Subject: A robot that checks our shelves

We run a chain of supermarkets. Staff now walk the aisles to find gaps and wrong price labels. We want a self-driving shelf scanning robot that does this during opening hours. We need 200 a year. It is a middle-priced machine: cost counts, but it must look finished among shoppers.

From 500 mm away it must record the whole shelf, from the floor to 2,000 mm, in one pass and in its own light. It works three hours on a charge and travels between aisles at 1.1 m/s or more. It may be 600 mm wide, 650 mm long, 2,100 mm high and 90 kg, and must turn round within a 900 mm circle. Our floors are indoors and mostly dry, with spills, floor strips 10 mm high and ramps of 1 in 25.

The charging stations are already chosen. Each has a tongue up to 100 by 40 mm with two contacts side by side, 56 mm apart and 101 mm above the floor, and gives 28.8 V and 15 A.

Shoppers will lean on it (400 N down), heave at its back (300 N up) and kick its front (200 N, about 100 mm up). If someone stumbles against it with 100 N at 1,500 mm, from any side, it must not fall. It must stop before it touches anyone, and show that it is at work. Our safety officer will judge it by ISO 3691-4 and ISO 13850. One employee must be able to roll a dead robot away without tools.

You build sheet-metal machines in small series. We won't pay for large moulds, and two fitters with hand tools should be able to assemble and service it.

## Design

**1. The stumble governs the layout**

A push of 100 N at 1.5 m makes 150 Nm. I estimate the robot at 75 kg, or 736 N, with its centre of mass 11 mm toward the camera side, 4 mm behind the middle and about 394 mm up. On so narrow a base, every heavy piece goes low and the supports go as far out as they can.

**2. A fixed column of cameras**

One camera on a lift fails on time: with an 8 mm lens on a sensor 7.4 mm long it sees 500 × 7.4 / 8 = 460 mm of shelf, so 2 m takes five passes.

Seven fixed cameras stand 215 mm apart, from 380 to 1,670 mm high. The lowest tilts 15 degrees down and the highest 20 up. One has a zoom lens for small print, and the wide lens below it covers the shelf that the zoom misses. Two lidar depth sensors and six lamps share the column.

**3. The drive axle in the middle**

Two driven wheels 420 mm apart turn the robot about its centre. Even square corners would sweep 2 × √(263² + 297²) = 793 mm. With the axle at one end of the same body, the far corners would sweep 1,290 mm.

**4. Wheels that stay on the floor**

Four casters hold the chassis level. Rigidly mounted drive wheels would lose their load in the first dip, so each hangs on a swing arm and moves 10 mm up or down before its buffers. The spring is squeezed by 36 mm at 3.2 N/mm, and its 115 N acts at 185 mm against the wheel's 120. With the drive's own weight, the wheel bears about 215 N.

- **Ramp:** starting at 0.5 m/s² on 1 in 25 takes about 90 N with rolling drag, or 3.4 Nm at each wheel.
- **Strip:** the front casters carry about 150 N and need 0.93 of it to mount 10 mm, or 5.2 Nm at each wheel. The drive wheels' own climb takes more: from standstill each presses on the edge with 215 × 120 / 83 = 311 N, 37.4 mm ahead of its axle, or 11.6 Nm.
- **Motor:** 0.43 Nm × 20 × 0.9 = 7.7 Nm; I rate it at 7. At 165 rpm a 150 mm wheel runs at 1.3 m/s.
- **Bearings:** two 6004 bearings carry the wheel, so the gearbox carries little but torque. With the whole robot on one wheel, the outer bearing sees 736 × 28 / 12 = 1.7 kN, against about 5 kN static.

**5. A shoe that catches the fall**

The casters stand 178 mm out, as far as they can swivel under the skirts. About them the weight holds 736 × 0.167 = 123 Nm: too little. More ballast on the far side would need 7 kg just to break even.

Instead, a folded steel skid under the column carries a nylon shoe. Its edge lies 277 mm out and 6 mm above the floor, and lands after 3.5 degrees of heel. The weight then holds 736 × 0.242 = 178 Nm, less about 15 Nm from the sprung wheel beside it. The battery, low and off-centre, and a 6.5 kg counterweight balance the column.

**6. A column held at two heights**

Standing on its feet alone, the column would magnify every give: 0.1 mm across the 60 mm between the foot screws becomes 2.3 mm at the height of the push. So the tower's top plate holds it as well, at 864 mm. That tie carries 100 × 1,374 / 737 = 186 N through two M5 screws.

Spine and tower are folded 5052 aluminium, 2.28 mm thick, on a 6.35 mm steel base plate. One laser-cut and folded blank gives stiffness, screw flanges and cable holes.

**7. Stopping before contact**

A safety lidar looks out through a black recess at 250 mm. From 1.3 m/s the robot stops in 1.3² / (2 × 1.2) + 0.13 = 0.83 m, inside a field of 1.2 m. Safety edges on the base plate's rim stop it if the front or rear skirt is pushed in. Backing and turning, which the lidar can't fully watch, are held to 0.1 m/s. The stop button is a red mushroom, 40 mm across, in a yellow dish: a flat grey cap of 22 mm would be overlooked in a hurry.

Light panels, a light band and a loudspeaker show that it is at work. Behind a clip-in hatch, one knob opens both brakes, and a switch on each brake keeps the drives off meanwhile.

**8. Large covers without large moulds**

At 200 a year, steel moulds for covers up to 1.2 m long don't pay. The covers are ABS, 3 mm thick, formed over a tool and trimmed, most of them on a router. That asks for leaning flanks and round corners. For the body, printed rails are fixed to the frame first, and each cover is then bonded to them at its proper seams, so that forming errors don't add up.

**9. Supply and cables**

The 25.6 V, 50 Ah pack holds 1,280 Wh. At 350 W that is 3.7 hours. Gearmotors, casters, computers, sensors, safety relay and battery are bought. Lamp power and shelf camera data climb the spine in lanes 76 mm apart. The motors' power leads stay under the base plate. Leads to the light panels have a loop, so that a cover can be lifted and unplugged.

**Making**

- Frame: laser-cut and folded; the base plate is drilled, tapped and reamed in a jig.
- Swing arms, clevises and camera blocks: milled 6061 aluminium. Hubs and bearing housings: turned.
- Rails, sensor mounts and small housings: printed PA12, since each shape differs.
- Screw wells and head bezels: moulded ABS, small enough for modest tools.
- Treads: TPU moulded onto grooved hubs.
- Flat windows and light band: laser-cut acrylic; the band's channel is milled.

**Assembly and service**

1. Fit posts, counterweight, casters and clevises to the base plate.
2. Build each drive on the bench, hang it on its pivot and fit its guide rod.
3. Add the skid, safety edges, controller, dock socket, lidar and deck.
4. Build the column flat, set it on two dowels and bolt it down.
5. Erect the front wall and sill, slide in the battery, then fit the computers, the top plate and the data cables.
6. Close the side wall, lay the supply leads, then close the rear wall.
7. Fit column covers, skirts, panels, rear cover and, last, the hood.

To change the battery, take two screws from the rear skirt and two from its strap, and unplug it; the pack slides out to the rear.

**Check against the brief**

The model still has the smaller base, the single safety lidar and the single low stop button; none of the changes required below is in it yet.

- Shelf from floor to 2,000 mm at 500 mm, in its own light: met for view: the lowest camera sees down to 380 − 500 × tan 39.8° = −37 mm, the highest up to 1,670 + 500 × tan 44.8° = 2,166 mm; light and picture quality to be tested.
- Three hours: met with a new pack, 3.7 by calculation; below 3 × 350 / 1,280 = 82% of its capacity it must be changed.
- 1.1 m/s: met, 1.3.
- Size: met, about 541 × 588 × 1,905 mm of 600 × 650 × 2,100.
- 90 kg: met by estimate, 75, but the larger base and its ballast will use most of the other 15; to be weighed with them.
- 900 mm circle: met, under 793; with the larger base at most 2 × √(300² + 325²) = 885.
- Ramp: met for torque, 3.4 Nm of 7, or 4.1 at 90 kg; the grip of 108 / 430 = 0.25 is to be tested wet.
- 10 mm strips and spills: to be tested, also with the added ballast: at 90 kg the front casters carry about 225 N, and ask 7.8 Nm of each drive wheel, whose own climb takes 11.6: briefly above the rated 7, within the peak of 15. From standstill that climb also needs a grip of 37.4 / 65 = 0.58; if it slips, larger wheels are needed. The shoe clears only 6 mm and slides over taller strips, which need some speed.
- Charging station: met for size and place. The socket narrows to 107 × 43 mm, with contacts at the given places. They are rigid and rely on springs in the tongue; whether it has them must be asked of the buyer. The supply fits: 28.8 / 8 = 3.6 V a cell, and 15 A through a 20 A fuse.
- 400 N lean, 300 N heave, 200 N kick: to be tested.
- 100 N stumble: missed as "from any side". A steady push toward the column holds on paper with a thin margin, though the far casters lift. A sudden push that follows through may overturn it below 100 N. Toward the other side the weight holds only 736 × 0.189 = 139 Nm, and forward, with the casters trailing, 736 × 0.185 = 136 Nm. Before release the base must grow to the allowed 600 × 650 mm, which still turns within 900 mm, with the casters further out all round and enough ballast low down, within the 90 kg, to hold the push from any side with a margin, also with casters turned inward; whether it then withstands a sudden push is to be tested.
- Stop before contact: missed. The beam passes over feet, and the depth cameras that watch below it are not safety rated. Two safety lidars at opposite corners, with beams below 200 mm and fields that allow for a foot ahead of the shin, must watch all sides before release; this costs a second lidar and new openings in the skirts.
- ISO 3691-4 and ISO 13850: missed. The beam is too high, and the stop button is low, 378 mm up, and at the rear only. Before release it must give way to buttons of the same kind at hand height at front and rear; their places, clear of the cameras and light panels, and their leads have to be worked out.
- Showing that it is at work: met, with lit panels at front and rear, a light band and a loudspeaker.
- Rolling a dead robot away: no tools needed; the push that it takes is to be tested.
- No large moulds: met; the large covers need only one-sided forming tools.
- Two fitters with hand tools: to be tested on the first build.
- Finished look: to be judged on the first build.
- Middle price: not costed; parts and hours at 200 a year must be priced before release.

design.py (build123d, millimetres) builds the pieces and their assembly, and ends with product, the parts list, where each made piece names the folder of its shop programs. Its other words: bodies: what moves as one, the first standing still; joins: how the copies of a body hold; joints: a tree, each at 0 in the pose drawn; stops: copies that meet at the end of a range; couples: gears, screws, belts and cables; rolls: how it runs on the floor; springs: their two ends; cables: drawn only; order: each copy with the way it comes from, and how far; show: about six seconds of the product at work; along: threaded on before the wire is fixed; limbs: a latch, tab or flap that bends as part of its piece; yearly: how many are made in a year; spec: the ratings, loads, sizes and flows of such a product; drives: what moves each axis; harnesses: wires and cables with their ends, holds and runs, cut to length. Part 1 of 5:

FILE: design.py
"""Shelf scanning retail robot: a sprung two-wheel base, a sheet-metal tower with the electronics, a fixed camera mast, formed covers.

The front looks to -y and the robot's own left is +x. Frame sheets and covers that exist once are drawn about the
robot's origin, on the floor under the middle of the drive axle; all other pieces about their seat."""

import math
from functools import cache
from typing import NamedTuple

from build123d import *


UP, DOWN, FRONT, REAR, LEFT, RIGHT = (0, 0, 1), (0, 0, -1), (0, -1, 0), (0, 1, 0), (1, 0, 0), (-1, 0, 0)
SIDES, ENDS = (LEFT, RIGHT), (FRONT, REAR)
ON, UNDER = (Align.CENTER, Align.CENTER, Align.MIN), (Align.CENTER, Align.CENTER, Align.MAX)

# ---------------------------------------------------------------- stock
WALL, PANE, BOND, SEAM = 3, 2, 0.1, 1  # cover wall, window pane, glue line, gap between covers
BAFFLE_FOAM = 5
PLATE, SHEET, THIN, BEND_R = 6.35, 2.28, 1.52, 2.5  # steel plate and the two aluminium gauges
LIP, LIP_HOLE = 25, 16  # a flange and its line of holes, from the outer face
EDGE_BREAK = 0.3  # on cut sheet edges that a hand reaches
BOARD, STANDOFF = 1.6, 10
EAR = 4  # thickness of the mounting ears of printed pieces
CLEAR = {2.9: 3.2, 3: 3.4, 4: 4.5, 5: 5.5, 6: 6.6, 8: 9}
CLINCH = {4: (5.4, 7.9, 2), 5: (6.4, 8.7, 2), 6: (8.7, 11, 4)}  # shank, body, height
STANDOFF_D, INSERT_D, INSERT_L, PILOT_D = 4.2, 5, 8, 2.3
GROMMET_HOLE, GROMMET_BORE = 25, 20

# ---------------------------------------------------------------- skin
SKIRT_Z, REAR_SKIRT_Z, RECESS_Z, BAND_Z, BODY_Z, WAIST_Z, HOOD_Z = 40, 24, 241, 263, 275, 639, 641
SKIRT_ROLL_R, SKIRT_TUCK = 30, 10  # the skirt rolls under, and is cut off this far above the roll's end
SIDE_R, REAR_R, WIDEST_Y = 3800, 2200, 30  # crowns of the flanks and the back in plan
# Rows of the lofts: height, half width, front, radius of the front's crown, rear, front and rear corner radius.
SKIRT_ROWS = [(0, 263, -290, 2600, 297, 35, 112), (135, 263, -290, 2600, 294, 33, 110), (270, 258, -284, 2600, 283, 29, 106)]
LOWER_ROWS = [(245, 260, -287, 2600, 287, 28, 108), (475, 244, -273, 2500, 271, 26, 98), (705, 222, -250, 2300, 249, 23, 86)]
UPPER_ROWS = [(620, 231, -287, 690, 257, 0, 90), (790, 213, -249, 690, 244, 0, 80), (960, 190, -184, 720, 228, 0, 68)]
BAND_ROW = (0, 259, -286, 2600, 285, 28, 107)
ROOF_Z, ROOF_FALL, ROOF_R, FOREHEAD_R, HOOD_EDGE_R = 912, 9.5, 5000, 55, 24
REAR_SEAM_Y, SKIRT_SEAM_Y, PANEL_SEAM_Y = 148, -250, (-246, -218)  # upright seams of the right flank
TONGUE_X, TONGUE_Y, TONGUE_R = (-180, 158), 216, 42  # the hood's roof reaches back into the rear cover
BROW_Y, BROW_Z, BROW_HALF, BROW_TILT = -273, 687, 211, 30  # lens-shaped facet under the hood's front edge
BROW_WINDOW = [(-29, 682), (29, 682), (40, 647), (-40, 647)]
SCOOP_Y, SCOOP_Z, SCOOP_RIM_X = (-212, 88), 666, -194.5  # air scoop in the right flank
SCOOP_SLOTS, SCOOP_PITCH, SCOOP_SLOT, SCOOP_SLOT_AT = 10, 9, (14, 5), (-15, 649)
HANDLE_Y, HANDLE_Z, HANDLE_LEAN, HANDLE_H, HANDLE_HALF = 258, 640, 14, 164, (122, 90)  # recess in the rear cover
HANDLE_SLOT, HANDLE_SLOT_Z, HANDLE_RIM_R = (57, 15), 814, 8
FRONT_LIGHT, FRONT_LIGHT_AT = (184, 116, 10), (-241, 813, 18)  # width, height, corner; y, z, lean
REAR_LIGHT, REAR_LIGHT_AT = (238, 120, 24), (268, 510, 5)
DOCK_SLOT, DOCK_Z = (115, 51, 6), 101
STOP_D, STOP_Z, STOP_SEAT_Y, STOP_SEAT_T = 60, 378, 275, 5  # the button stands 16 proud of the panel, and trips within 4
HATCH, HATCH_AT, HATCH_LEDGE, HATCH_POCKET = (76, 56, 6), (203, 170), 3, (10.5, 20)  # a finger pocket at each end
HATCH_CATCH_Y, CLIP_SWING, HATCH_TRAVEL = (271, 226), 7, 60
SKIRT_NOTCH_X, SKIRT_NOTCH_Z, SKIRT_NOTCH_D = 38, 29, 14  # over the rear skirt's two screws
ARCH_X, ARCH_Y, ARCH_Z = (136, 190), (205, 245), (48, 73)  # notches over the rear casters
BAND_W, TRIM_INSET, TRIM_FRONT_Y, TRIM_SPLIT_Y = 27.5, 10, -171, 50
STRIP, CHANNEL, CHANNEL_INSET = (2.4, 8), (3.2, 8.5), 23  # the LED strip and its channel in the band: width, height
CHANNEL_ROW = (*BAND_ROW[:5], 50, BAND_ROW[6])  # wider front corners than the band's outside: the strip bends on R25.5

HEIGHT, MAST_SEAM_Z, FOOT_COVER_Z, FOOT_COVER_X = 1900, 685, 45, 256
MAST_X, MAST_CORNER_X, MAST_HALF, MAST_CROWN = (95, 277), (103, 271), 120, 3
MAST_R, MAST_TOP_R = (42, 16), 10
MAST_GAP_Y = MAST_HALF + SEAM  # the body's covers end here
MAST_CUT_X, MAST_CUT_Z = 176, 878  # the mast covers are open toward the tower under the hood
HEAD_X, HEAD_Z, HEAD_BOSS, HEAD_Y, HEAD_KINK_Z, HEAD_TILT, HEAD_RIM = 182, 1838, (126, 122, 16), 156, 1845, 15, 7
# The two flared pockets of a head bezel: along the face from its kink, tilt, the mouth's lower and upper width and height, the floor and its rise.
HEAD_POCKETS = [(20, 0, (74, 54, 42), (44, 24), 5), (-37, HEAD_TILT, (70, 40, 38), (34, 20), 4)]
POCKET_DEPTH, HEAD_SCREW = 13, (226, 1797)
VENT_ROWS, VENT_PITCH, VENT_SLOT, VENT_Y, VENT_Z = 13, 7.5, (50, 3.6), 32, 1835
POD, POD_Z, POD_LENS, POD_TILT = (60, 76, 20), 1745, (88, 0, 1733), 35
WELL_X, WELL_D, WELL_Z, PEG_Z = 196, 23, (715, 1277), 1580
LOW_COVER_Z = (BAND_Z + SEAM, MAST_SEAM_Z - SEAM)
LOW_WELL_PITCH = 300
SCAN_HALF, SCAN_TOP = 80, 1790  # opening of the scanning face

# ---------------------------------------------------------------- running gear
WHEEL_D, WHEEL_W, TREAD, TRACK = 150, 40, 7, 420
AXLE_Z = WHEEL_D / 2
ARM_X, ARM_W, ARM_L, ARM_BOSS_R, ARM_EYE_R = 155, 30, 120, 34, 14
ARM_DROP = 32  # the pivot lies below the axle, so that traction lifts the chassis by only 0.36 of its force
TAIL_Y, TAIL_Z, TAIL_END, SEAT_DEPTH, SEAT_SLIDE = 65, (-18, -6), 20, 2, 3  # the spring's seat, from the axle
ROD_SLOT, ROD_SLOT_Y = (19, 11), TAIL_Y + 2  # the tail swings on an arc, and stays clear of the guide rod at 15 of wheel lift
GEARBOX_X = ARM_X - ARM_W / 2
GEARBOX_PILOT, GEARBOX_PCD, GEARBOX_SHAFT, GEARBOX_SHAFT_L, GEARBOX_KEY = 40, 52, 14, 35, 5  # face of a size 60 planetary gearbox
LEVER_AT, LEVER_L, RELEASE_TRAVEL, RELEASE_L = (-33, 0, -111), 71, 16, 45  # a brake's release lever, and the knob that pulls both
LEVER_W, LEVER_SWITCH = 8, 22  # so far from its pin the lever rests on a microswitch, and leaves it by 2.5 when pulled
KNOB_L = 46  # pulled, the knob stands in the hatch's way
BEARING_D, BEARING_OD, BEARING_W, BEARING_X = 20, 42, 12, 176  # 6004
JOURNAL_D = BEARING_D + 0.01  # k6; the housing is H7, and its cap holds the outer rings
HOUSING_D, HOUSING_X, CAP_T = 66, ARM_X + ARM_W / 2, 3.04
CAP_X = BEARING_X + 2 * BEARING_W
HUB_X, HUB_WEB, HUB_HOLES, HUB_HOLE_D, HUB_PCD = TRACK / 2, 18, 6, 24, 84
SOCKET_D, SOCKET_L, SOCKET_DEPTH, AXLE_L = 26, 31, 32, 51.5
KEY_W, KEY_L, KEY_X = 6, 14, 218  # DIN 6885 A
WHEEL_WASHER_D, WHEEL_WASHER_T = 34, 4.76  # it spans the hub's bore, and clamps hub, spacer and inner rings
SPRING_D, SPRING_WIRE, SPRING_COILS, SPRING_FREE = 26, 2.4, 8, 89
ROD_D, ROD_M, ROD_L, BUFFER_D, BUFFER_BORE, BUMP_L, REBOUND_L = 8, 6, 90, 18, 7.7, 37, 9
PIVOT_D, PIVOT_L, BUSH_D = 12, 45, 14
CLEVIS_GAP, CLEVIS_W, CLEVIS_EARS, CLEVIS_PITCH, CLEVIS_T, FOOT_T = 32.2, 56, 90, 74, 30, 10
CASTER_X, CASTER_Y, CASTER_D, CASTER_H, CASTER_TRAIL = 178, (-205, 225), 75, 100, 24  # as far out as they can swivel under the skirts
CASTER_PLATE, CASTER_PLATE_T, CASTER_HOLES, RISER = 60, 4, 47, 20

# ---------------------------------------------------------------- chassis
BASE_Z = CASTER_H + RISER
BASE_TOP = BASE_Z + PLATE
WHEEL_WELL, ARM_WELL = (184, 76), (GEARBOX_X - 3, 26)  # inner edge and half length
EDGE, EDGE_INSET, EDGE_END = 6, WALL + SEAM, (75, 170)  # the safety edges on the plate's rim: section, depth under the skirt, x and y of their ends
EDGE_Z, PLATE_ROW = BASE_Z + (PLATE - EDGE) / 2, (0, *SKIRT_ROWS[1][1:5], 50, SKIRT_ROWS[1][6])
WEIGHT, WEIGHT_X, WEIGHT_ARCH, WEIGHT_NOTCH = (280, 102, 38.1), -228, (84, 90), (28, 30)  # length, height, thickness; radius and height of the arch's centre
WEIGHT_PITCH, WEIGHT_THREAD = 220, 12
SKID_T, SKID_R, SKID_X, SKID_Z = 4.76, 5, (203, 247, 275), 15  # x of its ears, web and toe; it passes over a 13 threshold
SKID_EAR_Y, SKID_FOOT_HALF, SKID_SCREW = (110, 144), 60, (212, 135)
SKID_DIP_HALF, SKID_DIP_H = 20, 40  # the middle of its web stays under the wheel's end screw when the arm drops
SHOE_Z, SHOE_W, SHOE_HALF, SHOE_END_T = 6, 24, (5, 27), 1  # the shoe's sole clears the crest of a 3 degree ramp; half lengths of sole and shoe
SHOE_PEG_Y, SHOE_PEG_L, SHOE_BORE = 18, 4, 9  # two pegs take its drag, and its screw's head is sunk
DECK_Z, POST_D, POST_THREAD, POST_HOLE = 236, 12, 16, 19
DECK_TOP, ROOF_PLATE_Z = DECK_Z + SHEET, BAND_Z - SHEET
BATTERY, BATTERY_X = (220, 330, 100), -22  # set to the right, against the mast's weight; it slides out to the rear under the deck
BATTERY_PLAY, BATTERY_BUFFER, BUFFER_SQUEEZE, GUIDE_L = 1, (20, 30), 1, 250
STRAP_Z, STRAP_W, LEG_X, LEG_W = 155, 30, 130, 32  # the sill's legs stand at both sides of the pack
SKIRT_BRACKET_Y, SKIRT_BRACKET_W = 262, 100
LIDAR_Y, LIDAR_Z, LIDAR_HOLES, BRIDGE_HALF = -222, 183, 60, 72  # its beam runs 67 higher, and sweeps 200 degrees through the black recess
DOCK_BACK_Y, DOCK_PITCH, DOCK_EARS = -228, 56, [(-74, -240), (74, -240)]
BAND_SCREWS = [(-240, -150), (-244, 20), (-243, 120), (-145, 264), (-30, 270), (30, 270), (145, 264), (242, 150), (240, -150)]
TRIM_SCREWS = [(-70, -174), (70, -174)]

# ---------------------------------------------------------------- tower and spine
TOWER_X, TOWER_Y, TOWER_TOP = 140, 160, 850
TOWER_IN, TOWER_Z, SILL_Z = TOWER_Y - SHEET, BASE_TOP + 30, 335
SHELF_X, SHELF_W, SHELF_Z, SHELF_SCREWS = -25, 170, (370, 510, 690), 130
COMPUTER, COMPUTER_HOLES, ROUTER_HOLES = (140, 240), (110, 264), (60, 176)
FAN, FAN_T, GUARD_T, FAN_HOLES, FAN_BORE, FAN_X, FAN_Z, HEAD_FAN_Z = 80, 25, 5, 71.5, 76, 0, (420, 565), 1834
DUCT, DUCT_DEPTH, DUCT_TAB, DUCT_WALL = [(134, 264), (62, 608), (-44, 608), (-44, 264)], 86, 20, 2  # the corners of its flat front
INTAKE, INTAKE_AT = (90, 64, 6), (88, -212)  # opening in the roof of the front recess
ANTENNA_Y, PANEL_M, ANTENNA_STUD = 62, 12, 12
BRACKET_W, BRACKET_REACH, BRACKET_HOLES = 30, 47, (-20, -40)
PANEL_RAIL_Z, COVER_RAIL_Z = 600, (650, 838)
SPINE_X, SPINE_END_X, SPINE_HALF, SPINE_SPLIT_Z, SPINE_TOP = 145, 258, 90, 1345, 1882
SPINE_IN = SPINE_HALF - SHEET
HONEYCOMB_PITCH, HONEYCOMB_AF = 18, 14
FOOT_X, FOOT_L, FOOT_H, FOOT_W, FOOT_PITCH, FOOT_LINE, FOOT_DOWEL = 195, 90, 80, 40, 60, 27, 14
FOOT_ROWS = (30, 62)
SEAM_RAIL, SEAM_RAIL_Z, SEAM_POST, SEAM_POST_Y, SEAM_POST_Z = (30, 15.8), (880, 1700), (7, 30), 3, (930, 1262, 1680)
FISHPLATE, FISHPLATE_X, FISHPLATE_HOLES = (58, 108), 184, (36, 84)
FACE_X, FACE_SPLIT_Z, FACE_SCREW_X, WINDOW_STANDOFF, WINDOW_WASHER = 267, 920, 250, 8, 0.8
WINDOW_X, GROWTH = FACE_X - THIN + WINDOW_STANDOFF - WALL, 1.5  # room for long plastic pieces to grow on the spine
CAMERA, CAMERA_X, CAMERA_Z, CAMERA_PITCH, CAMERA_BLOCK = 29, 215, 380, 215, (26, 28)
CAMERA_TILTS = (-15, -5, 0, 0, 0, 5, 20)  # at 0.5 m the views overlap from the floor to 2.2 m
CAMERA_HOLES, BLOCK_PINS, BLOCK_PIN, BLOCK_CHEEK = [(-8, -8), (8, 8)], [(-8, 8), (8, -8)], (3, 8), (3, 4)
RANGER_AIMS = ((300, 15), (1752, -15))  # height and tilt: at 0.5 m their upright fans overlap, from the floor to 2 m
PIN_PRESS = 0.02  # dowel holes are reamed so much under
PIN_SLOT = BLOCK_PIN[0] + 0.15  # a block's second dowel stands in a slot that points at the first, and keeps the tilt within 0.3 degrees
CAMERA_Y = -SPINE_IN + CAMERA_BLOCK[1] + CAMERA / 2
C_MOUNT = 25.4  # 1 inch x 32
LAMPS, LAMP_Y, LAMP_BOARD, LAMP_HOLES, LAMP_PAD = 6, 42, (52, 204), [(0, -96), (0, 96)], 0.5
SINK_X, SINK_Y, SINK_BASE, SINK_LEG, SINK_DEPTH, SINK_FINS = 235, 12, 5, 8, 23, (13, 24, 35, 49, 60, 71)
SINK_Z = (CAMERA_Z, CAMERA_Z + LAMPS * CAMERA_PITCH)
DEPTH_CAMERA, DEPTH_HOLES, MOUNT_HOLES = (72, 28, 24), [(-21, 0), (21, 0)], [(-18, -45), (18, -45)]
HEAD_SENSOR, BROW_SENSOR, REAR_SENSOR = (1822, 14, 0), (683, 65, BROW_TILT), (832, 38, BROW_TILT)  # height, reach, tilt
POWER_BOARD, SIGNAL_BOARD, MAST_BOARD, BOARD_EDGE = (180, 130), (120, 84), (110, 220), 5
PANEL_BOARD, PANEL_HOLES, LIGHT_BOX_DEPTH = (222, 146), (212, 90), 26
SPEAKER_BOX, SPEAKER_HOLES, SPEAKER_EARS = (84, 84, 34), 56, (98, 56)
HOOD_STUD_X, HOOD_STUD_Y, HOOD_SOCKET_HOLE, HOOD_BALL = (-100, 40), 115, 14, 7  # a ball squeezes its socket's 4 of rubber by an eighth


# ================================================================ where things sit
def facing(way, x=0, y=0, z=0):
    """A seat whose z looks that way; on an upright face its y is up."""
    return Plane((x, y, z), x_dir=LEFT if way[2] else Vector(UP).cross(Vector(way)), z_dir=way).location


def four(w, h=None):
    return [(i * w / 2, j * (h or w) / 2) for i in (-1, 1) for j in (-1, 1)]


def spread(seats, spots):
    return [seat * Pos(*spot) for seat in (seats if isinstance(seats, list) else [seats]) for spot in spots]


def point(seat, x=0, y=0, z=0):
    return [round(v, 2) + 0.0 for v in (seat * Pos(x, y, z)).position]


def aim(seat, way=UP):
    return tuple(round(v, 4) + 0.0 for v in (seat * Pos(*way)).position - seat.position)


def on_axle(x):
    return [facing(side, side[0] * x, 0, AXLE_Z) for side in SIDES]


def on_rod(z):
    return [Pos(side[0] * ARM_X, TAIL_Y, z) for side in SIDES]


def on_wall(way, across, z):
    """On the outside of the tower's front, rear or right wall."""
    return facing(way, -TOWER_X, across, z) if way == RIGHT else facing(way, across, way[1] * TOWER_Y, z)


def on_spine(end, x, z):
    return facing(end, x, end[1] * SPINE_HALF, z)


def on_web(y, z):
    return facing(RIGHT, SPINE_X, y, z)


def in_web(y, z):
    return facing(LEFT, SPINE_X + SHEET, y, z)


def board_holes(size):
    """Four corners, and the middles of the long edges on a large board."""
    w, h = (v - 2 * BOARD_EDGE for v in size)
    return four(w, h) + ([(0, -h / 2), (0, h / 2)] if w > 150 else [(-w / 2, 0), (w / 2, 0)] if h > 150 else [])


FLIP, LEVEL = Rot(180, 0, 0), Rot(0, 0, 90)
ON_BASE, ON_TOWER = Pos(0, 0, BASE_TOP), Pos(0, 0, TOWER_TOP)
CASTERS = [Pos(x, y) for x in (-CASTER_X, CASTER_X) for y in CASTER_Y]
PIVOTS = [facing(side, side[0] * ARM_X, -ARM_L, AXLE_Z - ARM_DROP) for side in SIDES]
SPRING_Z = AXLE_Z + TAIL_Z[1] - SEAT_DEPTH
MOTORS = [at * Rot(0, 0, turn) for at, turn in zip(on_axle(GEARBOX_X), (0, 180))]
LEVERS = [at * Pos(*LEVER_AT) * Rot(90, 0, 0) for at in MOTORS]
DECK_POSTS = spread(ON_BASE, [(-110, -245), (110, -245), (-CASTER_X, CASTER_Y[1]), (134, 256)] + four(444, 304))
WEIGHT_AT, WEIGHT_HOLES = ON_BASE * Pos(WEIGHT_X, 0), [Pos(0, end[1] * WEIGHT_PITCH / 2) * FLIP for end in ENDS]
SHOE_AT, SHOE_PEGS = facing(DOWN, MAST_X[1] - SHOE_W / 2, 0, SKID_Z), [(0, end[1] * SHOE_PEG_Y) for end in ENDS]  # flush with the mast's outer face
BATTERY_Y = BATTERY_BUFFER[1] - BUFFER_SQUEEZE - TOWER_IN + BATTERY[1] / 2
BATTERY_AT = Pos(BATTERY_X, BATTERY_Y, BASE_TOP)
BATTERY_GUIDES = [ON_BASE * Pos(BATTERY_X, 0) * Rot(0, 0, turn) * Pos(BATTERY[0] / 2 + BATTERY_PLAY, 0) for turn in (0, 180)]
GUIDE_HOLES = [(LIP_HOLE, y) for y in (-112, -38, 38, 112)]
BATTERY_BUFFERS = [facing(REAR, side[0] * 60, -TOWER_IN, 205) for side in SIDES]
LEGS = [BATTERY_X - LEG_X, BATTERY_X + LEG_X]
RELEASE_Z, POWER_BUTTON_X = 176, 26
RELEASE_AT = Pos(176, 219, RELEASE_Z) * Rot(0, 0, -30) * facing(REAR)  # square to the hatch
POWER_BUTTON_AT = RELEASE_AT * Pos(POWER_BUTTON_X, 0)
SERVICE_NUTS = [Pos(x, DECK_Z - RELEASE_Z, -LIP_HOLE) * Rot(-90, 0, 0) for x in (-4, POWER_BUTTON_X + 4)]
RELEASE_BUSH, RELEASE_HOLE = ON_BASE * Pos(126, -72), 10
CONTROLLER_AT, CONTROLLER_HOLES = facing(DOWN, 0, 165, BASE_Z), four(132, 30)
BREAKER_AT, BREAKER_HOLES = Pos(215, 199, BASE_TOP), [(-8, -34), (8, 34)]
LIDAR_AT = Pos(0, LIDAR_Y, LIDAR_Z)
CONTACTS = [facing(FRONT, side[0] * DOCK_PITCH / 2, DOCK_BACK_Y - EAR, DOCK_Z) for side in SIDES]
MAST_FEET = [on_spine(end, FOOT_X, BASE_TOP) for end in ENDS]
DOWELS = [Pos(FOOT_X + FOOT_DOWEL, end[1] * (SPINE_HALF + FOOT_LINE), BASE_Z) for end in ENDS]
FISHPLATES = [on_spine(end, FISHPLATE_X, SPINE_SPLIT_Z) for end in ENDS]
SEAM_POSTS = [on_web(SEAM_POST_Y, z) for z in SEAM_POST_Z]
SHELVES = [Pos(SHELF_X, 0, z) for z in SHELF_Z]
FANS = [on_wall(FRONT, FAN_X, z) for z in FAN_Z] + [on_web(0, HEAD_FAN_Z)]
DUCT_SIDES = [on_wall(FRONT, *a) * Rot(0, 0, math.degrees(math.atan2(b[1] - a[1], b[0] - a[0]))) for a, b in zip(DUCT, DUCT[1:])]
DUCT_TABS = [DUCT_SIDES[k] * Pos(along, -BEND_R - THIN) for k, along in ((0, 135), (0, 245), (2, 18), (2, 133))]
ANTENNAS = [ON_TOWER * Pos(SHELF_X, end[1] * ANTENNA_Y) for end in ENDS]  # clear of the metal tower, under the hood
POWER_AT, SIGNAL_AT, MAST_BOARD_AT = on_wall(RIGHT, -3, 385), on_wall(RIGHT, 0, 735), on_web(0, 1060)
BOARD_LIFT = Pos(0, 0, STANDOFF - SHEET)
SPEAKER_BOX_AT = on_wall(RIGHT, -3, 590)
SPEAKER_AT = SPEAKER_BOX_AT * Pos(0, 0, SPEAKER_BOX[2])
CONTACTOR_AT, CONTACTOR_HOLES = on_wall(RIGHT, -122, 390), [(0, -28), (0, 28)]
RELAY_AT, RELAY_HOLES, RELAY_W, RELAY_RAIL_L = on_wall(FRONT, -103, 410), [(-3, 0), (27, 0)], 67.5, 80
END_BRACKET_W, END_BRACKET_L, END_BRACKET_H = 5.2, 56, 35
END_BRACKETS = spread(RELAY_AT, [(side[0] * (RELAY_W + END_BRACKET_W) / 2, 0) for side in SIDES])
BRACKETS = {"Front panel rail": [on_wall(FRONT, x, PANEL_RAIL_Z) for x in (-100, 100)],
            "Rear panel rail": [on_wall(REAR, x, PANEL_RAIL_Z) for x in (-108, 108)],
            "Side panel rail": [on_wall(RIGHT, y, PANEL_RAIL_Z) for y in (-120, 120)],
            "Lower handle rail": [on_wall(REAR, x, COVER_RAIL_Z[0]) for x in (-50, 50)],
            "Upper handle rail": [on_wall(REAR, x, COVER_RAIL_Z[1]) for x in (-85, 85)]}
ALL_BRACKETS = sum(BRACKETS.values(), [])
BRACKET_TOP = Pos(0, 0, BRACKET_REACH) * Rot(-90, 0, 0)
SKIRT_SCREWS = {"Front skirt rail": [(-150, -240), (150, -240)], "Side skirt rail": [(-220, -110), (-220, 90)]}
SKIRT_PINS = [(-70, 238), (70, 238)]
PANEL_PINS = {FRONT: [(-100, -270), (100, -270)], REAR: [(-90, 269), (90, 269)], RIGHT: [(-243, -90), (-245, 70)]}
FOOT_COVER_SCREWS = [(232, -96), (232, 96)]
CAMERA_SEATS = [on_spine(FRONT, CAMERA_X, CAMERA_Z + k * CAMERA_PITCH) * Rot(0, 0, tilt) for k, tilt in enumerate(CAMERA_TILTS)]
RANGER_SEATS = [on_spine(FRONT, CAMERA_X, z) * Rot(0, 0, tilt) for z, tilt in RANGER_AIMS]
PIN_SEATS = spread(CAMERA_SEATS + RANGER_SEATS, BLOCK_PINS)
BLOCKS = [seat * Pos(0, 0, -SHEET - CAMERA_BLOCK[1]) for seat in CAMERA_SEATS + RANGER_SEATS]
CAMERAS, RANGERS = BLOCKS[:len(CAMERA_TILTS)], BLOCKS[len(CAMERA_TILTS):]
LENSES = [seat * Pos(CAMERA / 2, 0, -CAMERA / 2) * Rot(0, 90, 0) for seat in CAMERAS]
WIDE, ZOOM = 3, 4  # the cameras with the wide and the zoom lens
LAMP_SEATS = [facing(LEFT, SINK_X, LAMP_Y, CAMERA_Z + (k + 0.5) * CAMERA_PITCH) for k in range(LAMPS)]
SENSOR_SIZES = [HEAD_SENSOR, HEAD_SENSOR, BROW_SENSOR, REAR_SENSOR]
MOUNTS = [on_spine(end, HEAD_X, HEAD_SENSOR[0]) for end in ENDS] + [on_wall(FRONT, 0, BROW_SENSOR[0]), on_wall(REAR, 0, REAR_SENSOR[0])]
SENSORS = [seat * Pos(0, 0, reach) * Rot(tilt, 0, 0) for seat, (_, reach, tilt) in zip(MOUNTS, SENSOR_SIZES)]
TURNS = (Pos(), FLIP)  # a piece of the mast's front, and the same piece turned over for its rear
LOW_COVERS = [Pos(0, 0, sum(LOW_COVER_Z) / 2) * turn for turn in TURNS]
WELL_HEIGHTS = [sum(LOW_COVER_Z) / 2 + k * LOW_WELL_PITCH / 2 for k in (-1, 1)] + list(WELL_Z)
WELLS = [Pos(0, 0, z) * turn for turn in TURNS for z in WELL_HEIGHTS]
SENSOR_NAMES = ["Head depth camera-1", "Head depth camera-2", "Depth camera-1", "Depth camera-2"]
HEAD_WINDOWS = [Pos(HEAD_X, 0, 0) * Rot(0, 0, turn) for turn in (0, 180)]
PANEL_BOARDS = [facing(end, 0, y, z) * Rot(-lean, 0, 0) * Pos(0, 0, -LIGHT_BOX_DEPTH) * Rot(0, 0, turn)
                for end, (y, z, lean), turn in zip(ENDS, (FRONT_LIGHT_AT, REAR_LIGHT_AT), (0, 180))]
BROW = facing(FRONT, 0, BROW_Y, BROW_Z) * Rot(BROW_TILT, 0, 0)
HANDLE = facing(REAR, 0, HANDLE_Y, HANDLE_Z) * Rot(-HANDLE_LEAN, 0, 0)
HANDLE_ROOF = HANDLE * Pos(0, HANDLE_H, 0) * Rot(45, 0, 0)
STOP_AT = facing(REAR, 0, STOP_SEAT_Y, STOP_Z)
HOOD_SOCKETS = [Pos(x, end[1] * HOOD_STUD_Y, TOWER_TOP) for end in ENDS for x in HOOD_STUD_X]
WALLS = {FRONT: "Front wall", REAR: "Rear wall", RIGHT: "Side wall"}


def wall_at(way, z):
    return "Rear sill" if way == REAR and z < SILL_Z else WALLS[way]


def spine_at(z):
    return "Lower spine" if z < SPINE_SPLIT_Z else "Upper spine"


def face_at(z):
    return "Lower face plate" if z < FACE_SPLIT_Z else "Upper face plate"


# ---------------------------------------------------------------- cable ways
DC_Y, DC_RISE, ROUTER_DC = 108, 22, (62, 16)  # the supply sockets of computers and router, in line with their grommets
REAR_LANE, FRONT_LANE, DATA_LANE, STOP_LANE, EDGE_LANE = 72, -80, 105, 290, 215
CLEAR_WAY_X = -72  # the navigation computer's output to the safety relay, in line with its grommet
TIE_MOUNT_AT, TIE_MOUNT, TIE_MOUNT_EAR = facing(DOWN, -85, -84, BASE_Z) * LEVEL, (12, 8), 2.5
GROMMETS = {
    "drive": ("Base plate", ON_BASE * Pos(-185, 136)), "guard": ("Base plate", ON_BASE * Pos(-185, 102)), "drive data": ("Base plate", ON_BASE * Pos(131, 112)),
    "image": ("Side wall", on_wall(RIGHT, DC_Y, SHELF_Z[0] + DC_RISE)), "navigation": ("Side wall", on_wall(RIGHT, DC_Y, SHELF_Z[1] + DC_RISE)),
    "router": ("Side wall", on_wall(RIGHT, 82, SHELF_Z[2] + ROUTER_DC[1])), "signal": ("Side wall", on_wall(RIGHT, -30, 826)), "mast": ("Side wall", on_wall(RIGHT, 30, 826)),
    "brow": ("Front wall", on_wall(FRONT, 0, 718)), "lidar": ("Front wall", on_wall(FRONT, DATA_LANE, 200)),
    "battery": ("Side wall", on_wall(RIGHT, 125, 262)),
    "encoders": ("Base plate", ON_BASE * Pos(-175, -90)), "clear way": ("Front wall", on_wall(FRONT, CLEAR_WAY_X, SHELF_Z[1] + DC_RISE)),
    "mast feed": ("Top plate", ON_TOWER * Pos(118, 0)), "rear sensor": ("Top plate", ON_TOWER * Pos(70, 60)),
    "lamps": ("Lower spine", on_web(48, 1222)), "triggers": ("Lower spine", on_web(-52, 1222)), "pod": ("Upper spine", on_web(0, 1770)),
}
LANES = {"trigger": -66, "camera": -10, "head": 20, "lamp": 66}  # data on the camera side of the spine, lamp power on the other
TIE_Z = {k: CAMERA_Z - 85 + k * CAMERA_PITCH / 2 for k in range(2, 2 * LAMPS + 1)}  # two to a camera
OVER_WINDOW = {"camera": (3,), "head": (2, 3)}
TIE_SLOT, TIE_BRIDGE = (3, 6), 9


def upright(way, across, z):
    return wall_at(way, z), on_wall(way, across, z)


def level(way, across, z):
    return wall_at(way, z), on_wall(way, across, z) * LEVEL


def within(host, seat):
    """The same tie on the sheet's other face."""
    return host, seat * Pos(0, 0, -SHEET) * Rot(0, 180, 0)


# A pair of slots for each cable tie; the bundle runs along the seat's y.
TIES = {
    **{f"{lane} {k}": (spine_at(z), in_web(y, z)) for lane, y in LANES.items() for k, z in TIE_Z.items() if k not in OVER_WINDOW.get(lane, ())},
    "head 13": ("Upper spine", in_web(LANES["head"], 1660)),
    **{f"fan {k}": (spine_at(z), on_web(-38 if k else 0, z)) for k, z in enumerate((1235, TIE_Z[10], TIE_Z[11], TIE_Z[12], 1675, 1760))},
    **{f"rear lane {k}": upright(RIGHT, REAR_LANE, z) for k, z in enumerate((505, 650))},
    **{f"front lane {k}": upright(RIGHT, FRONT_LANE, z) for k, z in enumerate((520, 650, 785))},
    **{f"feed {k}": within("Top plate", ON_TOWER * Pos(x, y) * LEVEL) for k, (x, y) in enumerate(((-70, 30), (50, 0)))},
    "signal data": within("Top plate", ON_TOWER * Pos(20, -30) * LEVEL),
    **{f"lidar data {k}": within(*upright(FRONT, x, z)) for k, (x, z) in enumerate(((DATA_LANE, 300), (DATA_LANE + 8, 450)))}, "brow data": within(*upright(FRONT, DATA_LANE, 650)),
    **{f"base data {k}": ("Lower spine", on_web(70, z)) for k, z in enumerate((310, 430))},
    **{f"battery {k}": within(*level(REAR, x, 262)) for k, x in enumerate((80, -60))}, "drive 0": upright(RIGHT, 112, 190), "drive 1": level(RIGHT, 50, 240),
    "guard 0": upright(RIGHT, -128, 255), "guard 1": level(RIGHT, -50, 198), "guard 2": level(RIGHT, 30, 198), "coil 0": upright(RIGHT, -122, 462),
    "dock 0": level(FRONT, -90, 175), "dock 1": level(RIGHT, -115, 175), "lidar lead": level(FRONT, -110, 205),
    "front 0": level(RIGHT, -125, 520), "front 1": level(FRONT, -106, 520),
    "stop 0": level(RIGHT, -125, STOP_LANE), "stop 1": level(RIGHT, 0, STOP_LANE), "stop 2": level(RIGHT, 125, STOP_LANE), "stop 3": level(REAR, -80, STOP_LANE),
    "encoders 0": ("Tie mount", TIE_MOUNT_AT * Pos(0, 0, TIE_MOUNT[1])), "encoders 1": upright(RIGHT, -104, 258),
    **{f"edge {k}": level(RIGHT, y, EDGE_LANE) for k, y in enumerate((135, 50, -30))}, "edge riser": upright(RIGHT, -142, 232),
    **{f"edge front {k}": level(FRONT, x, 190) for k, x in enumerate((10, -100))},
    **{f"edge bridge {k}": ("Lidar bridge", facing(SIDES[1 - k], side[0] * (BRIDGE_HALF - SHEET), LIDAR_Y, 160) * LEVEL) for k, side in enumerate(SIDES)},
    **{f"band {k}": upright(RIGHT, y, z) for k, (y, z) in enumerate(((92, 640), (136, 480), (136, 370)))},
    "band 3": level(REAR, -60, 318), "band 4": level(REAR, 90, 318),
    "rear light 0": level(RIGHT, 125, 740), "rear light 1": upright(REAR, -85, 620), "front light 0": level(RIGHT, -125, 750), "front light 1": level(FRONT, -100, 750),
}

# ---------------------------------------------------------------- screws
class Fixing(NamedTuple):
    """A set of like screws. Each seat lies on the face of the piece that takes the thread, and looks toward the head."""
    head: str
    d: float
    length: float
    seats: list
    grip: float
    host: object  # a piece, one copy for each seat, or a function of the height
    nut: str = ""  # what is pressed into the host; without one the host is tapped
    through: tuple = ()  # pieces that get their clearance holes from this set
    t: float = SHEET  # the host's thickness

    @property
    def screw(self):
        return f"{self.head} screw {'M' * (self.head != 'Tapping')}{self.d}x{self.length}"

    @property
    def hardware(self):
        return f"{self.nut} M{self.d}" if self.nut else ""

    @property
    def hosts(self):
        if isinstance(self.host, list):
            return self.host
        return [f"{self.host(seat.position.Z) if callable(self.host) else self.host}-1" for seat in self.seats]


def each(name, count, times=1, first=1):
    return [f"{name}-{first + k}" for k in range(count) for _ in range(times)]


def under_base(spots):
    return [facing(DOWN, x, y, BASE_Z) for x, y in spots]


def into_base(head, d, length, seats, grip, *through):
    return Fixing(head, d, length, seats, grip, "Base plate", "", through, PLATE)


def into_sheet(seats, host, *through, grip=SHEET, length=8, head="Button", d=4):
    return Fixing(head, d, length, seats, grip, host, "Clinch nut", through)


def behind(seats, depth=SHEET):
    return [seat * Pos(0, 0, -depth) for seat in seats]


def on_standoffs(seat, size, host):
    return Fixing("Button", 3, 8, spread(seat, board_holes(size)), STANDOFF - SHEET + BOARD, host, "Standoff")


END_WALLS, SPINES, FACES = ("Front wall", "Rear wall"), ("Lower spine", "Upper spine"), ("Lower face plate", "Upper face plate")
EYE_NAMES = each("Shelf camera", len(CAMERAS)) + each("Laser ranger", len(RANGERS))
FIXINGS = {
    "casters": into_base("Cap", 6, 30, spread([at * Pos(0, 0, BASE_Z) * FLIP for at in CASTERS], four(CASTER_HOLES)), RISER + CASTER_PLATE_T),
    "clevises": into_base("Cap", 6, 16, under_base([(side[0] * ARM_X + k * CLEVIS_PITCH / 2, -ARM_L) for side in SIDES for k in (-1, 1)]), FOOT_T),
    **{f"drive {n}": Fixing("Cap", 5, 70, spread(at * Rot(0, 0, 45), [(0, GEARBOX_PCD / 2), (0, -GEARBOX_PCD / 2), (GEARBOX_PCD / 2, 0), (-GEARBOX_PCD / 2, 0)]),
                            CAP_X + CAP_T - GEARBOX_X, each("Gearmotor", 1, 4, n)) for n, at in enumerate(on_axle(GEARBOX_X), 1)},
    **{f"wheel {n}": Fixing("Cap", 8, 16, [at], WHEEL_WASHER_T, [f"Axle-{n}"]) for n, at in enumerate(on_axle(HUB_X + HUB_WEB), 1)},
    "deck posts": Fixing("Cap", 6, 20, [at * FLIP for at in DECK_POSTS], PLATE, each("Deck post", 8), through=("Base plate",)),
    "deck": Fixing("Button", 6, 12, [at * Pos(0, 0, DECK_Z - BASE_TOP) for at in DECK_POSTS], SHEET, each("Deck post", 8), through=("Deck",)),
    "counterweight": Fixing("Cap", 8, 16, [WEIGHT_AT * at for at in WEIGHT_HOLES], PLATE, "Counterweight", through=("Base plate",)),
    "tip skid": into_base("Button", 6, 12, under_base([(SKID_SCREW[0], end[1] * SKID_SCREW[1]) for end in ENDS]), SKID_T, "Tip skid"),
    "tie mount": into_base("Button", 4, 8, [TIE_MOUNT_AT * Pos(TIE_MOUNT[0], 0)], TIE_MOUNT_EAR),
    "battery guides": into_base("Button", 5, 8, spread(BATTERY_GUIDES, GUIDE_HOLES), SHEET),
    "battery buffers": Fixing("Button", 5, 8, [at * FLIP for at in BATTERY_BUFFERS], SHEET, each("Battery buffer", 2), through=("Front wall",)),
    "battery strap": into_sheet([on_wall(REAR, x, STRAP_Z) for x in LEGS], "Rear sill", "Battery strap", d=5),
    "service bracket": into_sheet([RELEASE_AT * at for at in SERVICE_NUTS], "Service bracket", "Deck"),
    "skirt bracket": into_base("Button", 5, 8, under_base([(x, SKIRT_BRACKET_Y - LIP_HOLE) for x in (-30, 30)]), SHEET, "Skirt bracket"),
    "rear skirt": into_sheet([facing(REAR, side[0] * SKIRT_NOTCH_X, SKIRT_BRACKET_Y, SKIRT_NOTCH_Z) for side in SIDES], "Skirt bracket", "Rear foot rail", grip=EAR, length=10),
    "lidar": Fixing("Button", 4, 10, spread(LIDAR_AT * FLIP, four(LIDAR_HOLES)), SHEET, "Lidar", through=("Lidar bridge",)),
    "lidar bridge": into_base("Button", 5, 8, spread(Pos(0, LIDAR_Y, BASE_TOP), four(2 * (BRIDGE_HALF + LIP_HOLE), 60)), SHEET, "Lidar bridge"),
    "dock": into_base("Cap", 4, 10, under_base(DOCK_EARS), EAR, "Dock liner"),
    "controller": into_base("Cap", 4, 10, spread(CONTROLLER_AT, CONTROLLER_HOLES), EAR),
    "breaker": into_base("Cap", 4, 10, spread(BREAKER_AT, BREAKER_HOLES), EAR),
    "belly pan": into_base("Button", 5, 8, spread(facing(DOWN, 0, 160, BASE_Z), four(200, 120)), SHEET, "Belly pan"),
    "foot cover": into_base("Cap", 4, 10, under_base(FOOT_COVER_SCREWS), EAR, "Foot cover rail"),
    "mast": into_base("Cap", 6, 16, spread(Pos(FOOT_X, 0, BASE_TOP), four(FOOT_PITCH, 2 * (SPINE_HALF + FOOT_LINE))), FOOT_T),
    "tower": into_base("Button", 5, 8, spread(ON_BASE, [(x, LIP_HOLE - TOWER_Y) for x in (-90, -30, 30, 90)] + [(x, TOWER_Y - LIP_HOLE) for x in LEGS]), SHEET, "Front wall", "Rear sill"),
    "band": into_sheet(spread(Pos(0, 0, DECK_TOP), BAND_SCREWS), "Deck", "Light band", "Roof plate", "Trim", grip=BODY_Z - DECK_TOP, length=45, head="Cap"),
    "trim": into_sheet(spread(Pos(0, 0, DECK_TOP), TRIM_SCREWS), "Deck", "Roof plate", "Trim", grip=BAND_Z - DECK_TOP, length=30, head="Cap"),
    "side wall": into_sheet(behind([on_wall(end, LIP_HOLE - TOWER_X, z) for end, low in zip(ENDS, (300, 360)) for z in (low, 470, 640, 810)]), "Side wall", *END_WALLS),
    "sill": into_sheet(behind([on_wall(REAR, LIP_HOLE - TOWER_X, z) for z in (281, 305)]), "Side wall", "Rear sill"),
    "shelves": into_sheet(behind([on_wall(end, SHELF_X + k * SHELF_SCREWS / 2, z - LIP_HOLE) for z in SHELF_Z for end in ENDS for k in (-1, 1)]), each("Shelf", 3, 4), *END_WALLS),
    "top plate": into_sheet(behind([on_wall(end, x, TOWER_TOP - LIP_HOLE) for end in ENDS for x in (-60, 60)]), "Top plate", *END_WALLS),
    "mast tie": into_sheet([on_web(y, TOWER_TOP - SHEET + LIP_HOLE) for y in (-40, 40)], "Lower spine", "Top plate", d=5),
    "shelf 1": into_sheet(spread(SHELVES[0], four(*COMPUTER_HOLES)), each("Shelf", 1, 4, 1), grip=2),
    "shelf 2": into_sheet(spread(SHELVES[1], four(*COMPUTER_HOLES)), each("Shelf", 1, 4, 2), grip=2),
    "shelf 3": into_sheet(spread(SHELVES[2], four(*ROUTER_HOLES)), each("Shelf", 1, 4, 3), grip=2),
    "fans": into_sheet(spread(FANS[:2], four(FAN_HOLES)), "Front wall", grip=FAN_T + GUARD_T, length=35, head="Cap"),
    "duct": into_sheet(spread(DUCT_TABS, [(0, -12)]), "Front wall", "Intake duct", grip=THIN),
    "head fan": into_sheet(spread(FANS[2], four(FAN_HOLES)), "Upper spine", "Fan shroud", grip=FAN_T + EAR, length=35, head="Cap"),
    "power board": on_standoffs(POWER_AT, POWER_BOARD, "Side wall"),
    "signal board": on_standoffs(SIGNAL_AT, SIGNAL_BOARD, "Side wall"),
    "mast board": on_standoffs(MAST_BOARD_AT, MAST_BOARD, "Lower spine"),
    "speaker box": into_sheet(spread(SPEAKER_BOX_AT, four(*SPEAKER_EARS)), "Side wall", grip=EAR, length=10),
    "speaker": Fixing("Tapping", 2.9, 9.5, spread(SPEAKER_AT, four(SPEAKER_HOLES)), 2, "Speaker box"),
    "contactor": into_sheet(spread(CONTACTOR_AT, CONTACTOR_HOLES), "Side wall", grip=EAR, length=10),
    "relay": into_sheet(spread(RELAY_AT, RELAY_HOLES), "Front wall", grip=1),
    **{f"{wall} brackets": into_sheet(spread([at for at in ALL_BRACKETS if aim(at) == way], [(0, y) for y in BRACKET_HOLES]), wall) for way, wall in WALLS.items()},
    **{rail: into_sheet([at * BRACKET_TOP for at in pair], each("Cover bracket", 2, 1, 2 * k + 1), rail, grip=EAR, length=10) for k, (rail, pair) in enumerate(BRACKETS.items())},
    **{rail: Fixing("Button", 4, 10, spread(Pos(0, 0, DECK_Z), spots), SHEET, rail, "Insert", ("Deck",)) for rail, spots in SKIRT_SCREWS.items()},
    **{f"sensor {n}": Fixing("Button", 3, 8, spread(at * FLIP, DEPTH_HOLES), EAR, [SENSOR_NAMES[n - 1]] * 2) for n, at in enumerate(SENSORS, 1)},
    **{f"mount {n}": into_sheet(spread(at, MOUNT_HOLES), host, grip=EAR, length=10) for n, (at, host) in enumerate(zip(MOUNTS, ("Upper spine",) * 2 + END_WALLS), 1)},
    "mast feet": into_sheet(spread(MAST_FEET, [(k * FOOT_PITCH / 2, y) for k in (-1, 1) for y in FOOT_ROWS]), "Lower spine", grip=FOOT_T, length=20, head="Cap", d=6),
    "fishplates": into_sheet(spread(FISHPLATES, four(*FISHPLATE_HOLES)), spine_at, d=5),
    **{name: Fixing("Cap", 3, 35, spread(at, CAMERA_HOLES), CAMERA_BLOCK[1] + SHEET, [name] * 2, through=SPINES) for name, at in zip(EYE_NAMES, BLOCKS)},
    "heat sink": Fixing("Button", 5, 10, behind([on_spine(REAR, SINK_X - 13, SINK_Z[0] + 45 + 400 * k) for k in range(4)]), SHEET, "Heat sink", "", SPINES, SINK_LEG),
    "lamps": Fixing("Button", 3, 10, spread(LAMP_SEATS, LAMP_HOLES), LAMP_PAD + BOARD + 3, "Heat sink", t=SINK_BASE),
    "pod": Fixing("Button", 4, 10, behind([in_web(y, POD_Z - 24) for y in (-18, 18)]), SHEET, "Camera pod", "Insert", SPINES),
    "seam posts": Fixing("Button", 4, 8, [at * FLIP for at in SEAM_POSTS], SHEET, each("Seam post", len(SEAM_POSTS)), through=SPINES),

    "seam rail": Fixing("Button", 4, 8, behind(SEAM_POSTS, -SEAM_POST[1]), THIN, each("Seam post", len(SEAM_POSTS)), through=("Seam rail",)),
    "face plates": into_sheet([on_spine(end, FACE_SCREW_X, z) for end in ENDS for z in (290, 590, 890, 950, 1320, 1370, 1770)], spine_at, *FACES, grip=THIN),
    "scan window": Fixing("Button", 3, 8, [facing(LEFT, FACE_X, y, 285 + 185 * k) for y in (-73, 73) for k in range(9)], WINDOW_X + WALL + WINDOW_WASHER - FACE_X,
                          face_at, "Short standoff", t=THIN),
    "wells": into_sheet([on_spine(end, WELL_X, z) for end in ENDS for z in WELL_HEIGHTS], "Lower spine", grip=EAR, length=10),
    **{f"panel board {n}": Fixing("Tapping", 2.9, 9.5, spread(at * FLIP, four(*PANEL_HOLES)), BOARD, box) for n, (at, box) in enumerate(zip(PANEL_BOARDS, ("Front light box", "Rear light box")), 1)},
    "head": into_sheet([on_spine(end, *HEAD_SCREW) for end in ENDS], "Upper spine", grip=EAR, length=10),
    "skid shoe": Fixing("Button", 4, 8, [SHOE_AT], EAR, "Tip skid", t=SKID_T),
}


def screw_seats(name):
    return [seat * Pos(0, 0, f.grip) for f in FIXINGS.values() if f.screw == name for seat in f.seats]


def hardware(name):
    """(host, seat, way in) of each clinch nut, standoff or insert of that name."""
    found = []
    for f in FIXINGS.values():
        for host, seat in zip(f.hosts, f.seats) if f.hardware == name else ():
            far = seat * Pos(0, 0, -f.t)
            found.append((host, {"Insert": seat, "Clinch nut": far * FLIP}.get(f.nut, far), aim(seat, UP if f.nut == "Insert" else DOWN)))
    return found


# ================================================================ features that many pieces share
def block(x, y, z, mode=Mode.ADD):
    with Locations((sum(x) / 2, sum(y) / 2, sum(z) / 2)):
        Box(abs(x[1] - x[0]), abs(y[1] - y[0]), abs(z[1] - z[0]), mode=mode)


def pins(seats, d, z0, z1, mode=Mode.ADD):
    with Locations(*[(s if isinstance(s, Location) else Pos(*s)) * Pos(0, 0, z0) for s in seats]):
        Cylinder(d / 2, z1 - z0, align=ON, mode=mode)


def bores(seats, d, z0, z1):
    pins(seats, d, z0, z1, Mode.SUBTRACT)


CENTRE, ALL = [(0, 0)], (-400, 400)


def rounded(size, at=(0, 0), plane=Plane.XY, grow=0):
    """A rounded rectangle (width, height, corner radius)."""
    with BuildSketch(plane) as sketch:
        with Locations(at):
            RectangleRounded(size[0] + 2 * grow, size[1] + 2 * grow, size[2] + grow)
    return sketch.sketch


def outline(corners, plane=Plane.XY):
    """A polygon; a third number rounds that corner."""
    flat = [c[:2] for c in corners]
    turn = sum(a[0] * b[1] - a[1] * b[0] for a, b in zip(flat, flat[1:] + flat[:1]))
    with BuildSketch(plane) as sketch:
        Polygon(*(flat if turn > 0 else flat[::-1]), align=None)
        for x, y, r in (c for c in corners if len(c) == 3):
            fillet(sketch.vertices().sort_by_distance((x, y, 0))[0], r)
    return sketch.sketch


def turned(profile):
    """Revolves (radius, height) corners about z."""
    revolve(outline(profile, Plane.XZ), Axis.Z)


def bent(corners, plane=Plane.XY, t=SHEET, r=BEND_R):
    """The section of a folded sheet. The corners follow one face, and the metal lies to their left."""
    line = [Vector(c) for c in corners]
    ways = [(b - a).normalized() for a, b in zip(line, line[1:])]
    near, far = [], []
    for at, a, b in zip(line, ways[:1] + ways, ways + ways[-1:]):
        other, turn = at + Vector(UP).cross(a + b) * (t / (1 + a.dot(b))), a.cross(b).Z
        radii = ((), ()) if a is b else ((r + t,), (r,)) if turn > 0 else ((r,), (r + t,))
        near.append((at.X, at.Y, *radii[0]))
        far.append((other.X, other.Y, *radii[1]))
    return outline(near + far[::-1], plane)


def sheet_holes(piece):
    """Every screw, nut, grommet and cable tie hole that the tables give this piece."""
    for f in FIXINGS.values():
        if mine := [seat for seat, host in zip(f.seats, f.hosts) if host == piece + "-1"]:
            d = CLINCH[f.d][0] if f.nut == "Clinch nut" else {"": f.d, "Insert": INSERT_D}.get(f.nut, STANDOFF_D)
            bores(mine, d, -(INSERT_L + 2 if f.nut == "Insert" else f.t), 0)
        if piece in f.through:
            bores(f.seats, CLEAR[f.d], 0, f.grip)
    if mine := [seat for host, seat in GROMMETS.values() if host == piece]:
        bores(mine, GROMMET_HOLE, -PLATE, 0)
    if mine := [seat for host, seat in TIES.values() if host == piece]:
        with Locations(*spread(mine, [(-TIE_BRIDGE / 2, 0), (TIE_BRIDGE / 2, 0)])):
            Box(*TIE_SLOT, SHEET, align=UNDER, mode=Mode.SUBTRACT)


def upright_slots(seats, d, depth):
    """In place of holes, where a piece is adjusted or slides as it warms."""
    with BuildSketch(*[Plane(seat) for seat in seats]) as sketch:
        SlotCenterToCenter(2 * GROWTH, d, rotation=90)
    extrude(sketch.sketch, depth, mode=Mode.SUBTRACT)


def cut(sketch, way, depth=600):
    extrude(sketch, depth, dir=way, mode=Mode.SUBTRACT)


def at_x(x):
    return Plane.YZ.offset(x)


def at_y(y):
    return Plane.XZ.offset(-y)


def at_z(z):
    return Plane.XY.offset(z)


# ================================================================ the skin; t is the depth under its surface
def plan(row, t=0, slopes=(0, 0, 0)):
    z, half, front, crown_r, rear, front_corner, rear_corner = row
    side_t, front_t, rear_t = (t * math.hypot(1, s) for s in slopes)
    with BuildSketch(at_z(z)) as sketch:
        with Locations((0, front + crown_r)):
            Circle(crown_r - front_t)
        with Locations((0, rear - REAR_R)):
            Circle(REAR_R - rear_t, mode=Mode.INTERSECT)
        for side in SIDES:
            with Locations(Pos(side[0] * (half - SIDE_R), WIDEST_Y) * LEVEL):
                Circle(SIDE_R - side_t, mode=Mode.INTERSECT)
        fillet(sketch.vertices().sort_by(Axis.Y)[-2:], rear_corner - t)
        if front_corner:
            fillet(sketch.vertices().sort_by(Axis.Y)[:2], front_corner - t)
    return sketch.sketch


def plans(rows, t):
    near = zip(rows[:1] + rows, rows[1:] + rows[-1:])
    return [plan(row, t, [(b[i] - a[i]) / (b[0] - a[0]) for i in (1, 2, 4)]) for row, (a, b) in zip(rows, near)]


@cache
def skirt_body(t, edge_z=SKIRT_Z):
    with BuildPart() as body:
        loft(plans(SKIRT_ROWS, t))
        split(bisect_by=at_z(edge_z - SKIRT_TUCK + t))
        fillet(body.faces().sort_by(Axis.Z)[0].edges(), SKIRT_ROLL_R - t)
    return body.part


@cache
def lower_body(t):
    with BuildPart() as body:
        loft(plans(LOWER_ROWS, t))
    return body.part


@cache
def upper_body(t):
    with BuildPart() as body:
        loft(plans(UPPER_ROWS, t))
        with BuildSketch(Plane.YZ):
            with Locations(Pos(0, ROOF_Z) * Rot(0, 0, -ROOF_FALL) * Pos(0, -ROOF_R)):
                Circle(ROOF_R - t)
        extrude(amount=ALL[1], both=True, mode=Mode.INTERSECT)
        fillet(body.faces().sort_by(Axis.Z)[-1].edges().sort_by(Axis.Y)[0], FOREHEAD_R - t)
        flanks = [f for f in body.faces() if abs(f.normal_at().Z) < 0.5 and f.normal_at().Y > -0.5]
        crown = [e for f in body.faces() if f not in flanks and f.normal_at().Z > -0.5 for e in f.edges()]
        fillet([e for f in flanks for e in f.edges() if e in crown], HOOD_EDGE_R - t)
    return body.part


GROOVE_Z = WAIST_Z - 1
GROOVE_Y = BROW_Y + (BROW_Z - GROOVE_Z) * math.tan(math.radians(BROW_TILT))


@cache
def brow_body(t):
    """The lower body with a V groove along the waist, from which the brow leans out."""
    lean = math.radians(BROW_TILT)
    vee = Pos(GROOVE_Y, GROOVE_Z) * Rot(0, 0, BROW_TILT) * Pos(t, -t)
    with BuildPart() as body:
        add(lower_body(t))
        extrude(outline([(-BROW_HALF, GROOVE_Y + 12), (4 - BROW_HALF, BROW_Y - 15), (BROW_HALF - 4, BROW_Y - 15), (BROW_HALF, GROOVE_Y + 12)], at_z(GROOVE_Z - t * (math.cos(lean) - math.sin(lean)))), 65)
        with BuildSketch(Plane.YZ):
            with Locations(vee):
                Rectangle(100, 100, align=(Align.MAX, Align.MIN))
        extrude(amount=ALL[1], both=True, mode=Mode.SUBTRACT)
    return body.part


@cache
def flank_body(t):
    """The right flank as a tray: flanges turn in at both seams, and the top leans in under the hood as an air scoop."""
    rake = (PANEL_SEAM_Y[1] - PANEL_SEAM_Y[0]) / (WAIST_Z - BODY_Z)
    scoop = Plane((-229, 0, WAIST_Z - 6), z_dir=(1, 0.02, -1)).offset(t)
    seams = [Plane((-248, PANEL_SEAM_Y[0] + 2 * SEAM, BODY_Z), z_dir=(0.05, 1, -rake)).offset(t), Plane((-228, REAR_SEAM_Y - SEAM / 2, WAIST_Z), z_dir=(0.05, -1, -0.004)).offset(t)]
    lies_in = lambda edge, plane: all(abs(plane.to_local_coords(edge @ u).Z) < 0.01 for u in (0, 0.5, 1))
    back, ledge = Plane((SCOOP_RIM_X + 12, 0, 0), z_dir=RIGHT), Plane((SCOOP_RIM_X, 0, SCOOP_Z - 2), z_dir=(0.08, 0.02, -1)).offset(t)
    with BuildPart() as body:
        add(lower_body(t))
        for plane in (back, *seams, scoop, ledge):
            split(bisect_by=plane)
        free = lambda: [e for e in body.edges() if not lies_in(e, back) and not lies_in(e, at_z(LOWER_ROWS[0][0]))]
        fillet([e for e in free() if lies_in(e, scoop) and e.length > 200], 8 - t)
        fillet([e for e in free() if any(lies_in(e, seam) for seam in seams)], 6 - t)
    return body.part


@cache
def handle_body(t):
    """The upper body with the recess in its back, through which the rear sensor looks down."""
    low, high = HANDLE_HALF
    floor = outline([(-low - 8, -40, 20), (low + 8, -40, 20), (high, HANDLE_H, 20), (-high, HANDLE_H, 20)])
    with BuildPart() as recess:
        for depth in (-t, 45):
            with BuildSketch(Plane(HANDLE).offset(depth)):
                add(floor)
                if grow := depth + t * math.sqrt(2):
                    offset(amount=grow)
        loft(ruled=True)
        fillet(recess.faces().filter_by(Plane(HANDLE)).sort_by(SortBy.AREA)[0].edges(), 5 + t)
    with BuildPart() as body:
        add(upper_body(t))
        add(recess.part, mode=Mode.SUBTRACT)
        fillet(body.edges(Select.NEW), HANDLE_RIM_R - t)
    return body.part


def mast_plan(z, t=0, past=12):
    """The front half of the mast's section, carried on past the seam."""
    (inner, outer), (inner_corner, outer_corner), deep = MAST_X, MAST_CORNER_X, MAST_HALF - MAST_CROWN
    inboard = lambda y: (inner + t - (inner_corner - inner) * y / deep, y)
    outboard = lambda y: (outer - t + (outer - outer_corner) * y / deep, y)
    with BuildSketch(at_z(z)) as sketch:
        with BuildLine():
            ThreePointArc(inboard(t - deep), (sum(MAST_CORNER_X) / 2, t - MAST_HALF), outboard(t - deep))
            Polyline(outboard(t - deep), outboard(past), inboard(past), inboard(t - deep))
        make_face()
        for corner, r in zip((inboard(t - deep), outboard(t - deep)), MAST_R):
            fillet(sketch.vertices().sort_by_distance((*corner, 0))[0], r - t)
    return sketch.sketch


def head_profile(t):
    """The face of the head's boss from the side: upright above, leaning under below."""
    lean = math.radians(HEAD_TILT)
    y, z = t - HEAD_Y, HEAD_KINK_Z + t * math.tan(lean / 2)
    return lambda low, high: [(y, high), (y, z), (y + (z - low) * math.tan(lean), low)]


HEAD_KINK_R, HEAD_ROOT_R = 30, 10


@cache
def mast_body(t):
    """The front half of the mast with its head."""
    w, h, r = HEAD_BOSS
    high, kink, low = head_profile(t)(HEAD_Z - h, HEAD_Z + h)
    with BuildPart() as boss:
        loft([rounded((w + 14, h + 9, r), (HEAD_X, HEAD_Z - 3), at_y(-70), -t), rounded(HEAD_BOSS, (HEAD_X, HEAD_Z), at_y(-HEAD_Y - 1), -t)], ruled=True)
        extrude(outline([high, (*kink, HEAD_KINK_R - t), low, (0, low[1]), (0, high[1])], Plane.YZ), ALL[1], mode=Mode.INTERSECT)
        face = [e for f in boss.faces() if f.normal_at().Y < -0.9 for e in f.edges()]
        fillet([e for e in face if face.count(e) == 1], 4 - t)
    with BuildPart() as body:
        extrude(mast_plan(MAST_SEAM_Z - 30, t), HEIGHT)
        split(bisect_by=Plane((0, -MAST_HALF, HEIGHT + 1 - t), z_dir=(0, 0.035, -1)))
        fillet([e for e in body.faces().sort_by(Axis.Z)[-1].edges() if e.center().Y < 0], MAST_TOP_R - t)
        add(boss.part)
        fillet(body.edges(Select.NEW), HEAD_ROOT_R + t)
    return body.part


@cache
def mast_length(t, length=500):
    with BuildPart() as body:
        extrude(mast_plan(-length / 2, t), length)
    return body.part


@cache
def foot_body(t):
    with BuildPart() as body:
        extrude(mast_plan(0, t, 0), BODY_Z)
        mirror(about=Plane.XZ)
    return body.part
